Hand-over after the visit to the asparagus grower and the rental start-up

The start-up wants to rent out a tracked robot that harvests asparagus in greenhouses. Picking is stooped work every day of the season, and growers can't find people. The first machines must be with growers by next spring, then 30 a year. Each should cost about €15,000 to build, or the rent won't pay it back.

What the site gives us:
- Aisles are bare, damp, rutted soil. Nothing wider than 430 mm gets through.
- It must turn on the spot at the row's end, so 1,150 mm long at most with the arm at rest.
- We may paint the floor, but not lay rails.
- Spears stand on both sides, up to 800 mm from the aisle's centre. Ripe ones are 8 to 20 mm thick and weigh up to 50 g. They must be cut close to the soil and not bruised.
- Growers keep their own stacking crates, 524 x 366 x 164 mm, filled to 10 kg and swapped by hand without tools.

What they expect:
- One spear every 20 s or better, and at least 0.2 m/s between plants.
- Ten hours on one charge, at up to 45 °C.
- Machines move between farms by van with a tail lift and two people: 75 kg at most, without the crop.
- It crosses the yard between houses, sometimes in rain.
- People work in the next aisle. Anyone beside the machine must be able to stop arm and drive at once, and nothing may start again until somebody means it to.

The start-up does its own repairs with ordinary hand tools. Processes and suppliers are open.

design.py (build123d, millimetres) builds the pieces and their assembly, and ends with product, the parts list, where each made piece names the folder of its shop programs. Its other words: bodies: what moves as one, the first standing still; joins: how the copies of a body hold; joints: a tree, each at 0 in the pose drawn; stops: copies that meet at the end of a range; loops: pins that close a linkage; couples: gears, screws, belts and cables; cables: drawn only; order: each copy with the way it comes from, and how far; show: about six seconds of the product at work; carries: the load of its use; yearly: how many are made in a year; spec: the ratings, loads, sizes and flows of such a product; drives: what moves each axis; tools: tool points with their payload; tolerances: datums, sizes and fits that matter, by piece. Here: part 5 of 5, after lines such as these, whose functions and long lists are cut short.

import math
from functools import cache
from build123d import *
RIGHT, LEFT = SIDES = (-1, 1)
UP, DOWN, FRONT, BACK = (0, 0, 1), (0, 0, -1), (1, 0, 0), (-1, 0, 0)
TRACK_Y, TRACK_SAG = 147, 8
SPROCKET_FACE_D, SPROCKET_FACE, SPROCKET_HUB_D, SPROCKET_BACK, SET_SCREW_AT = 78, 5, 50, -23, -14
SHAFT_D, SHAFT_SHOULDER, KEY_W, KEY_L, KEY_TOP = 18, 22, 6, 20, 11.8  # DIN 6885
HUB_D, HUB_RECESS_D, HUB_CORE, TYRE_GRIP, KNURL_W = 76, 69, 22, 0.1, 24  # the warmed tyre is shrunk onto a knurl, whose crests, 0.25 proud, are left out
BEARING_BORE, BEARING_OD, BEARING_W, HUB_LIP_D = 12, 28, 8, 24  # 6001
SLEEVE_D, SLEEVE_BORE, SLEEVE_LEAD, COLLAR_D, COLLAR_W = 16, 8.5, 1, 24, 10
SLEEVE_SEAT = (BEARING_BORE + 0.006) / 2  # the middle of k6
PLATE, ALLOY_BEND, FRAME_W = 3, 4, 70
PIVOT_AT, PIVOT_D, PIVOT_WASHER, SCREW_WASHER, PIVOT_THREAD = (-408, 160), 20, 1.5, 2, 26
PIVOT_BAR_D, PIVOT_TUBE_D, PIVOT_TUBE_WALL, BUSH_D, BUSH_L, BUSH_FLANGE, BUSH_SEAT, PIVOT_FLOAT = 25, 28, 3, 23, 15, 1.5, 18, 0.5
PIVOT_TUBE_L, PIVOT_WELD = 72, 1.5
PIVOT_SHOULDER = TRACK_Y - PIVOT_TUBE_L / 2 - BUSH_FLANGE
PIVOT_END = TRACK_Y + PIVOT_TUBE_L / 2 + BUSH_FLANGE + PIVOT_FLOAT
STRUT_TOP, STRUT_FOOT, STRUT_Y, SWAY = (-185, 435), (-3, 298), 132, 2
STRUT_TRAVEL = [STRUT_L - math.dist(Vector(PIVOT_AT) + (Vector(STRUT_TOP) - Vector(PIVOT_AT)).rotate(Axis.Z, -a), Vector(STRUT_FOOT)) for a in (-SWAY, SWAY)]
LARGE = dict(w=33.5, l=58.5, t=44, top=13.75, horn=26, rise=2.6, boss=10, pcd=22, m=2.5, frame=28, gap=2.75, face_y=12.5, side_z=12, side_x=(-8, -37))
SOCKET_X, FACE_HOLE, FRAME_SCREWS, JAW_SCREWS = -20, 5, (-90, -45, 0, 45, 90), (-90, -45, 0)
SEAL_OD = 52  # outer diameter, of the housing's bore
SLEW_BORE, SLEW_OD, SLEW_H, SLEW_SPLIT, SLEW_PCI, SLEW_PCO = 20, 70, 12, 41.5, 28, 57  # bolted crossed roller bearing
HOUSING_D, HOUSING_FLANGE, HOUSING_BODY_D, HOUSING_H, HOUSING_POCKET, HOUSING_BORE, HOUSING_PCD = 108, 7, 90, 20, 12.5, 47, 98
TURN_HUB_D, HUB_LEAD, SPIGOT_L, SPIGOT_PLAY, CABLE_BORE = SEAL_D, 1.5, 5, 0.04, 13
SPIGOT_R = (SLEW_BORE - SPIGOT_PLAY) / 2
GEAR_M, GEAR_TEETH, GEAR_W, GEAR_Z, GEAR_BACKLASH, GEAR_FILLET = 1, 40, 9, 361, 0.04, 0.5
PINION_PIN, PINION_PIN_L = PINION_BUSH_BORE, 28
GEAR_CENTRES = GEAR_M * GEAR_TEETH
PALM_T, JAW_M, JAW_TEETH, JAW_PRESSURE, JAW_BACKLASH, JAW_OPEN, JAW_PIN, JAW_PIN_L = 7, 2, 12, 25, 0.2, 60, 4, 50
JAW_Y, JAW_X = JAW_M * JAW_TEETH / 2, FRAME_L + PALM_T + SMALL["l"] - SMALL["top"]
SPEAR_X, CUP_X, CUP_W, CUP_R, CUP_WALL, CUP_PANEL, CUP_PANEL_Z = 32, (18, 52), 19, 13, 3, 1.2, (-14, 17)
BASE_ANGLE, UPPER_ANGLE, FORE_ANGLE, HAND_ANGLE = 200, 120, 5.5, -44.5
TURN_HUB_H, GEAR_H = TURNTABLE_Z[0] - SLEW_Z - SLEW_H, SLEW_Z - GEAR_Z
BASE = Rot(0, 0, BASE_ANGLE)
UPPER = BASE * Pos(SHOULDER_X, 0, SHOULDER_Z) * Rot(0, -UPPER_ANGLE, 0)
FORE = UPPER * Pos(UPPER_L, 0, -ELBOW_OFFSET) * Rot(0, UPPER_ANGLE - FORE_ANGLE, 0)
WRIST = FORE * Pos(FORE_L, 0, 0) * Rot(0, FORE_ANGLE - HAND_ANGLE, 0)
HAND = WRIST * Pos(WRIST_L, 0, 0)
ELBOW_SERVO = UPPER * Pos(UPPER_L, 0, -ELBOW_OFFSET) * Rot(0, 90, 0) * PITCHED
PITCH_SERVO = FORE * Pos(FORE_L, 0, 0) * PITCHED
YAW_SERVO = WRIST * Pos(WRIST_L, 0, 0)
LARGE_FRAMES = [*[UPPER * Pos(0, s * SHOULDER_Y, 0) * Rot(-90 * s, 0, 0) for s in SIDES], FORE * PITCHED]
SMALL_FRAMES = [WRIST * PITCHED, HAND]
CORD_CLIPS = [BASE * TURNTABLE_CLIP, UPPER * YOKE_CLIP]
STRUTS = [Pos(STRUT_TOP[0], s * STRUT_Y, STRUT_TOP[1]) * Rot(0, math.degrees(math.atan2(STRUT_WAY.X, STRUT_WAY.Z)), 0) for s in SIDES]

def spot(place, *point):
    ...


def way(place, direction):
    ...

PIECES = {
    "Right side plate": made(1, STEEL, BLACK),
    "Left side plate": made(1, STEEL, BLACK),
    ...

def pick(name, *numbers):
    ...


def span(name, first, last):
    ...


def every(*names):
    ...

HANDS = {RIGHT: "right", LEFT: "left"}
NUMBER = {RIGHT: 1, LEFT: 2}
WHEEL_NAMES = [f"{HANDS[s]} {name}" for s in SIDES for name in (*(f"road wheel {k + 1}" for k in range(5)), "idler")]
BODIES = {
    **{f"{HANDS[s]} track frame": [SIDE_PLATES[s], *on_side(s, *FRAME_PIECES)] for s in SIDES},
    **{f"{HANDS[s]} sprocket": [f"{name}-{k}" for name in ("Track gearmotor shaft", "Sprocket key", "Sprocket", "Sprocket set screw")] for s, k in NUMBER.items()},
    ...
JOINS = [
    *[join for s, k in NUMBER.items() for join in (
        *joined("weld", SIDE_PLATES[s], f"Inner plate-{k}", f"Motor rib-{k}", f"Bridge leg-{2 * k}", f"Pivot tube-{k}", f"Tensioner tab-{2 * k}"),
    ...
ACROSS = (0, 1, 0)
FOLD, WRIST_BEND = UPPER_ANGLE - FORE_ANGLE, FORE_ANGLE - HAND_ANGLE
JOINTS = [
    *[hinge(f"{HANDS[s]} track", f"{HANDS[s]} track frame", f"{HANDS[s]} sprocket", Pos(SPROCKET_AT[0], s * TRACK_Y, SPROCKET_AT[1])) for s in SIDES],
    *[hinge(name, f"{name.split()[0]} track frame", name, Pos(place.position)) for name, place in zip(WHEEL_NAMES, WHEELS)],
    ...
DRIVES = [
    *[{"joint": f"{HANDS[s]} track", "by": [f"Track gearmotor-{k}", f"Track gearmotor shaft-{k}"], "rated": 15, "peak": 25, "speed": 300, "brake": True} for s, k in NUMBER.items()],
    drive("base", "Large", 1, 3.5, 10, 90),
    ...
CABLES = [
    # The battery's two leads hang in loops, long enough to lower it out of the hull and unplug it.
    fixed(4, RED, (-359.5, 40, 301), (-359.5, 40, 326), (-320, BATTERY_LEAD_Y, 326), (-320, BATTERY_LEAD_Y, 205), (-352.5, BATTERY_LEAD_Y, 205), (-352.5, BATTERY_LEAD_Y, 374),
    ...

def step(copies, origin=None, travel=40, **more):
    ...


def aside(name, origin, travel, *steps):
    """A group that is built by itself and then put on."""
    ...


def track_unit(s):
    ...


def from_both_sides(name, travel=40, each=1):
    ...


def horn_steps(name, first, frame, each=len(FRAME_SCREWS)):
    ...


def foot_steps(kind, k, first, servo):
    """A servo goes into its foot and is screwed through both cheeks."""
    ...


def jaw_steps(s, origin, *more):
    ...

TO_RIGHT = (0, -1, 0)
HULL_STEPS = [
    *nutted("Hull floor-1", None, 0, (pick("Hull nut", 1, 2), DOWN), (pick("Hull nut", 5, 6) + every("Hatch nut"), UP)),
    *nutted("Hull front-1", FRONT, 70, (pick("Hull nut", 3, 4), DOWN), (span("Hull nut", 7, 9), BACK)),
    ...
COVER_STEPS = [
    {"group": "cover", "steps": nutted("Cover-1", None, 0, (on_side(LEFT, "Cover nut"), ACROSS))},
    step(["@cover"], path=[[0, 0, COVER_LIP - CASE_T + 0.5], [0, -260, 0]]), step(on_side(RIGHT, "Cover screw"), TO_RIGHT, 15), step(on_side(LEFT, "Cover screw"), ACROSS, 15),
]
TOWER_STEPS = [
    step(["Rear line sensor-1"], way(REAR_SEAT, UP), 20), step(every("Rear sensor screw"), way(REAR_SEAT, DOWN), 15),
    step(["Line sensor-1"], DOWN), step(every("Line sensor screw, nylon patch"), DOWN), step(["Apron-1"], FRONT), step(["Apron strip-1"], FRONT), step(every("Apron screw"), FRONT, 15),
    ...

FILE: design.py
TRAY_STEPS = [
    *[one for s, k in NUMBER.items() for one in aside(
        f"{HANDS[s]} rail", (0, s, 0), 40,
        step([f"{HANDS[s].capitalize()} rail-1"]), step([f"Tray bracket-{k}"], UP), step([f"Tray screw, thread lock-{k + 4}"], DOWN), step([f"Rail nut-{k + 6}"], UP))],
    *from_both_sides("Rail bolt", each=2), step(pick("Rail nut", 1, 2), ACROSS, 15), step(pick("Rail nut", 3, 4), TO_RIGHT, 15),
    step(["Rail tie-1"], UP), *from_both_sides("Tray screw, thread lock", 15),
    *aside("tray", UP, 60,
           step(["Tray side-1"]), step(["Tray bar-1"], UP), step(["Tray side-2"], ACROSS), step(["Tray end-1"], FRONT), step(["Tray end-2"], BACK),
           step(pick("Corner guard", 1, 2), BACK, 95), step(pick("Corner guard", 3, 4), FRONT, 95)),
    step(pick("Tray screw, thread lock", 3, 4), UP, 15), step(pick("Rail nut", 5, 6), DOWN, 10), step(pick("Tray screw, thread lock", 7, 8), BACK, 15), step(pick("Rail nut", 9, 10), FRONT, 8),
    step(["Crate-1"], UP, 60), *aside("rim pad", UP, 90, step(["Rim pad-1"]), step(every("Pad clip"), DOWN, 90)),
]
ARM_STEPS = [
    step(every("Servo angle", "Rear servo angle"), UP), step(every("Servo angle screw"), UP, 15),
    *[one for k in (1, 2) for one in aside(
        f"shoulder servo {k}", UP, 40,
        step([f"Large servo-{k + 1}", f"Large servo horn-{k + 1}"]), step([f"Large hinge frame-{k}"], way(UPPER, FRONT), 25), *horn_steps("Large horn screw", 10 * k - 9, LARGE_FRAMES[k - 1]))],
    step(span("Servo screw", 5, 8), way(BASE, FRONT), 10), step(span("Servo screw", 9, 12), way(BASE, BACK), 10), step(["Bus junction-1"], UP), step(every("Junction screw"), UP),

    step(["Yoke-1"], way(UPPER, FRONT)), step(pick("Arm nut", 1, 3), way(UPPER, DOWN), 15), step(pick("Arm nut", 2, 4), way(UPPER, UP), 15), step(every("Yoke screw"), way(UPPER, FRONT)),
    *aside("upper arm", way(UPPER, FRONT), 40,
           step(["Upper arm tube-1"]), step(["Shoulder plug-1"], way(UPPER, BACK)), step(["Elbow nut plate-1"], way(UPPER, FRONT)),
           step(every("Elbow grommet", "Large servo foot", "Cushion"), way(UPPER, DOWN), 20), step(every("Elbow screw"), way(UPPER, DOWN), 25),
           *foot_steps("Large", 4, 13, ELBOW_SERVO), step(["Upper arm wrap-1"], in_place="wound")),
    step(every("Yoke bolt"), way(UPPER, DOWN)), step(span("Arm nut", 5, 8), way(UPPER, UP), 15),
    *[step([f"{name}-{k}"], way(clip, UP), 15) for k, clip in enumerate(CORD_CLIPS, 1) for name in ("Cord clip", "Cord clip washer", "Cord clip screw, nylon patch")],
    *aside("forearm", way(FORE, FRONT), 40,
           step(["Large hinge frame-3"]), step(["Forearm plug-1"], way(FORE, FRONT)), step(pick("Plug screw", 1, 2), way(FORE, BACK), 15), step(["Forearm tube-1"], way(FORE, FRONT)),
           step(["Forearm plug-2"], way(FORE, FRONT), 45), step(every("Forearm bolt"), way(FORE, UP)), step(span("Arm nut", 9, 12), way(FORE, DOWN), 10), step(every("Forearm wrap"), in_place="wound"),
           step(["Small servo foot-1"], way(FORE, FRONT)), step(pick("Plug screw", 3, 4), way(FORE, FRONT), 20), *foot_steps("Small", 1, 17, PITCH_SERVO)),
    *horn_steps("Large horn screw", 21, LARGE_FRAMES[2]),
    *aside("wrist", way(WRIST, FRONT), 30,
           step(["Small hinge frame-1"]), step(["Small servo foot-2"], way(WRIST, FRONT)), step(pick("Wrist screw", 1, 2), way(WRIST, FRONT), 20), step(pick("Arm nut", 13, 14), way(WRIST, BACK), 10),
           *foot_steps("Small", 2, 21, YAW_SERVO)),
    *horn_steps("Small horn screw", 1, SMALL_FRAMES[0]),
    *aside("hand", way(HAND, FRONT), 30,
           step(["Palm-1"]), step(every("Palm insert"), way(HAND, BACK), 10), step(["Small hinge frame-2"], way(HAND, BACK)), step(pick("Wrist screw", 3, 4), way(HAND, BACK), 15),
           step(["Small servo-3", "Small servo horn-3"], way(HAND, TO_RIGHT)), step(every("Palm screw"), way(HAND, ACROSS), 25), step(["Hand wrap-1"], in_place="wound"),
           *jaw_steps(RIGHT, FRONT), *horn_steps("Jaw screw", 1, HAND, len(JAW_SCREWS)), *jaw_steps(LEFT, ACROSS, *horn_steps("Jaw bush", 1, HAND, 1)),
           step(every("Jaw shim"), way(HAND, ACROSS), 20), step(["Jaw pin-1"], way(HAND, UP), 50)),
    *horn_steps("Small horn screw", 11, SMALL_FRAMES[1]),
]
TRACK_STEPS = [
    *track_unit(RIGHT), *track_unit(LEFT), *from_both_sides("Pivot washer", 10), *from_both_sides("Pivot screw washer", 10), *from_both_sides("Pivot screw", 30),
    *[step([f"Gas strut tube-{k}", f"Gas strut rod-{k}"], (0, s, 0), 40, turn={"at": spot(STRUTS[k - 1]), "axis": list(ACROSS), "angle": -15}) for s, k in NUMBER.items()],
    *from_both_sides("Strut washer", 10), *from_both_sides("Strut screw", 15), *from_both_sides("Strut bolt"), step(["Strut nut-1"], ACROSS, 24), step(["Strut nut-2"], TO_RIGHT, 24),
]
BATTERY_STEPS = [
    # With the tracks on blocks
    *aside("battery", DOWN, 200,
           step(["Battery hatch-1"]), step(every("Battery rod nut"), DOWN, 10), step(["Battery-1"], UP), step(every("Battery rod"), UP), step(["Battery clamp-1"], UP), step(every("Battery nut"), UP, 20)),
    step(every("Hatch screw"), DOWN, 15),
]


def pose(turn, upper, fore, hand, yaw=0):
    """The joints' values for a turn from +x and each link's rise above level."""
    return {"base": turn - BASE_ANGLE, "shoulder": UPPER_ANGLE - upper, "elbow": upper - fore - FOLD, "wrist pitch": fore - hand - WRIST_BEND, "wrist yaw": yaw}


def fits(datums, *sizes, faces=()):
    """The face that a piece seats on and its register; then a point on each close diameter, with its band, and on each face that is held to 0.1 from the first."""
    features = [{"at": list(p), "size": band, "ra": 1.6} for p, band in sizes] + [{"at": list(p), "place": 0.1} for p in faces]
    return {"general": "ISO 2768-mK", "datums": [list(p) for p in datums], "features": features}


product = {
    "name": "Tracked asparagus harvesting robot",
    "yearly": 30,
    "pieces": {name: entry if "bought" in entry else {"folder": name.lower().replace(" ", "_"), **entry} for name, (count, entry) in PIECES.items()},
    "bodies": BODIES,
    "joins": JOINS,
    "joints": JOINTS,
    "stops": [{"joint": f"{HANDS[s]} strut", "at": end, "between": [f"Gas strut rod-{k}", f"Gas strut tube-{k}"]} for s, k in NUMBER.items() for end in STRUT_TRAVEL],
    "loops": [{"between": [f"{HANDS[s]} strut rod", f"{HANDS[s]} track frame"], "at": [STRUT_FOOT[0], s * STRUT_Y, STRUT_FOOT[1]], "axis": list(ACROSS)} for s in SIDES],
    "couples": [
        *[{"follows": WHEEL_NAMES[n - 1], "drive": f"{HANDS[s]} track", "between": [f"Wheel tyre-{n}", f"Sprocket-{k}"], "belt": f"Track-{k}"}
          for s, k in NUMBER.items() for n in range(6 * k - 5, 6 * k + 1)],
        {"follows": "base pinion", "drive": "base", "ratio": -1, "between": ["Base pinion-1", "Base gear-1"]},
        {"follows": "left jaw", "drive": "grip", "ratio": -1, "between": ["Left jaw-1", "Right jaw-1"]},
    ],
    "drives": DRIVES,
    "tolerances": {
        "Wheel hub": fits([(HUB_LIP_D / 2 + 1, 0, -BEARING_W), (BEARING_OD / 2, 0, 0)], ((BEARING_OD / 2, 0, 0), [-0.021, 0]), ((HUB_D / 2, 0, 0), "h8")),
        **{name: fits([(SLEEVE_D / 2 - 1, 0, BEARING_W), (SLEEVE_SEAT, 0, BEARING_W / 2)], ((SLEEVE_SEAT, 0, BEARING_W / 2), "js6")) for name in ("Axle sleeve", "Idler sleeve")},
        "Sprocket": fits([(SPROCKET_HUB_D / 2 - 5, 0, SPROCKET_BACK), (-SHAFT_D / 2, 0, 0)], ((-SHAFT_D / 2, 0, 0), "H9")),
        "Pivot tube": fits([(BUSH_D / 2 + 0.5, 0, PIVOT_TUBE_L / 2), (BUSH_D / 2, 0, FRAME_W / 2 - 5)], *[((BUSH_D / 2, 0, s * (FRAME_W / 2 - 5)), "H7") for s in SIDES],
                           faces=[(BUSH_D / 2 + 0.5, 0, -PIVOT_TUBE_L / 2)]),
        "Pivot axle": fits([(PIVOT_D / 2 - 2, 0, PIVOT_END), (PIVOT_D / 2, 0, TRACK_Y)], *[((PIVOT_D / 2, 0, s * TRACK_Y), "h8") for s in SIDES],
                           faces=[(PIVOT_D / 2 - 2, 0, -PIVOT_END), *[(PIVOT_D / 2 + 1, 0, s * PIVOT_SHOULDER) for s in SIDES]]),
        "Top plate": fits([(SEAL_OD, 0, 0), (SEAL_OD / 2, 0, 3)], ((SEAL_OD / 2, 0, 3), "H8")),
        "Base pinion": fits([(GEAR_CENTRES / 2 - 3, 0, 0), (LARGE["boss"] / 2, 0, GEAR_W / 2)], ((LARGE["boss"] / 2, 0, GEAR_W / 2), "H7")),
        "Bearing housing": fits([(HOUSING_D / 2 - 3, 0, 0), (SLEW_OD / 2, 0, -5)], ((SLEW_OD / 2, 0, -5), "H7"), ((GEAR_CENTRES + PINION_PIN / 2, 0, -10), "H7")),
        **{name: fits([(0, TURN_HUB_D / 2 - 1, z), (SPIGOT_R, 0, z + 2)], ((SPIGOT_R, 0, z + 2), "js9")) for name, z in (("Base gear", GEAR_H), ("Turntable hub", TURN_HUB_H))},
    },
    "tools": [{"on": "Right jaw-1", "at": spot(HAND, JAW_X + SPEAR_X, 0, 0), "payload_kg": 0.05}],
    "carries": [{"on": ["Crate-1"], "newtons": 100}],
    "cables": CABLES,
    "order": HULL_STEPS + TRACK_STEPS + COVER_STEPS + TOWER_STEPS + TRAY_STEPS + ARM_STEPS + BATTERY_STEPS,
    "show": [
        {"move": {"right track": 360, "left track": 360}, "seconds": 1.2},
        {"move": {**pose(270, 95, -20, -10), "grip": JAW_OPEN}, "seconds": 1.2},
        {"move": pose(275, 50, -85, 0, -15), "seconds": 1},
        {"move": pose(275, 40, -75, 0, 15), "seconds": 0.7},
        {"move": {"grip": 0}, "seconds": 0.5},
        {"move": pose(270, 95, -20, 0), "seconds": 1},
        {"move": pose(BASE_ANGLE, UPPER_ANGLE, FORE_ANGLE, HAND_ANGLE), "seconds": 1.1},
        {"move": {"grip": JAW_OPEN}, "seconds": 0.4},
    ],
    "spec": {"grams": 65000, "size": [None, 390, None], "volts": 25.6, "watts": 70, "run_hours": 10, "ambient": 45, "use": "outdoor"},
}
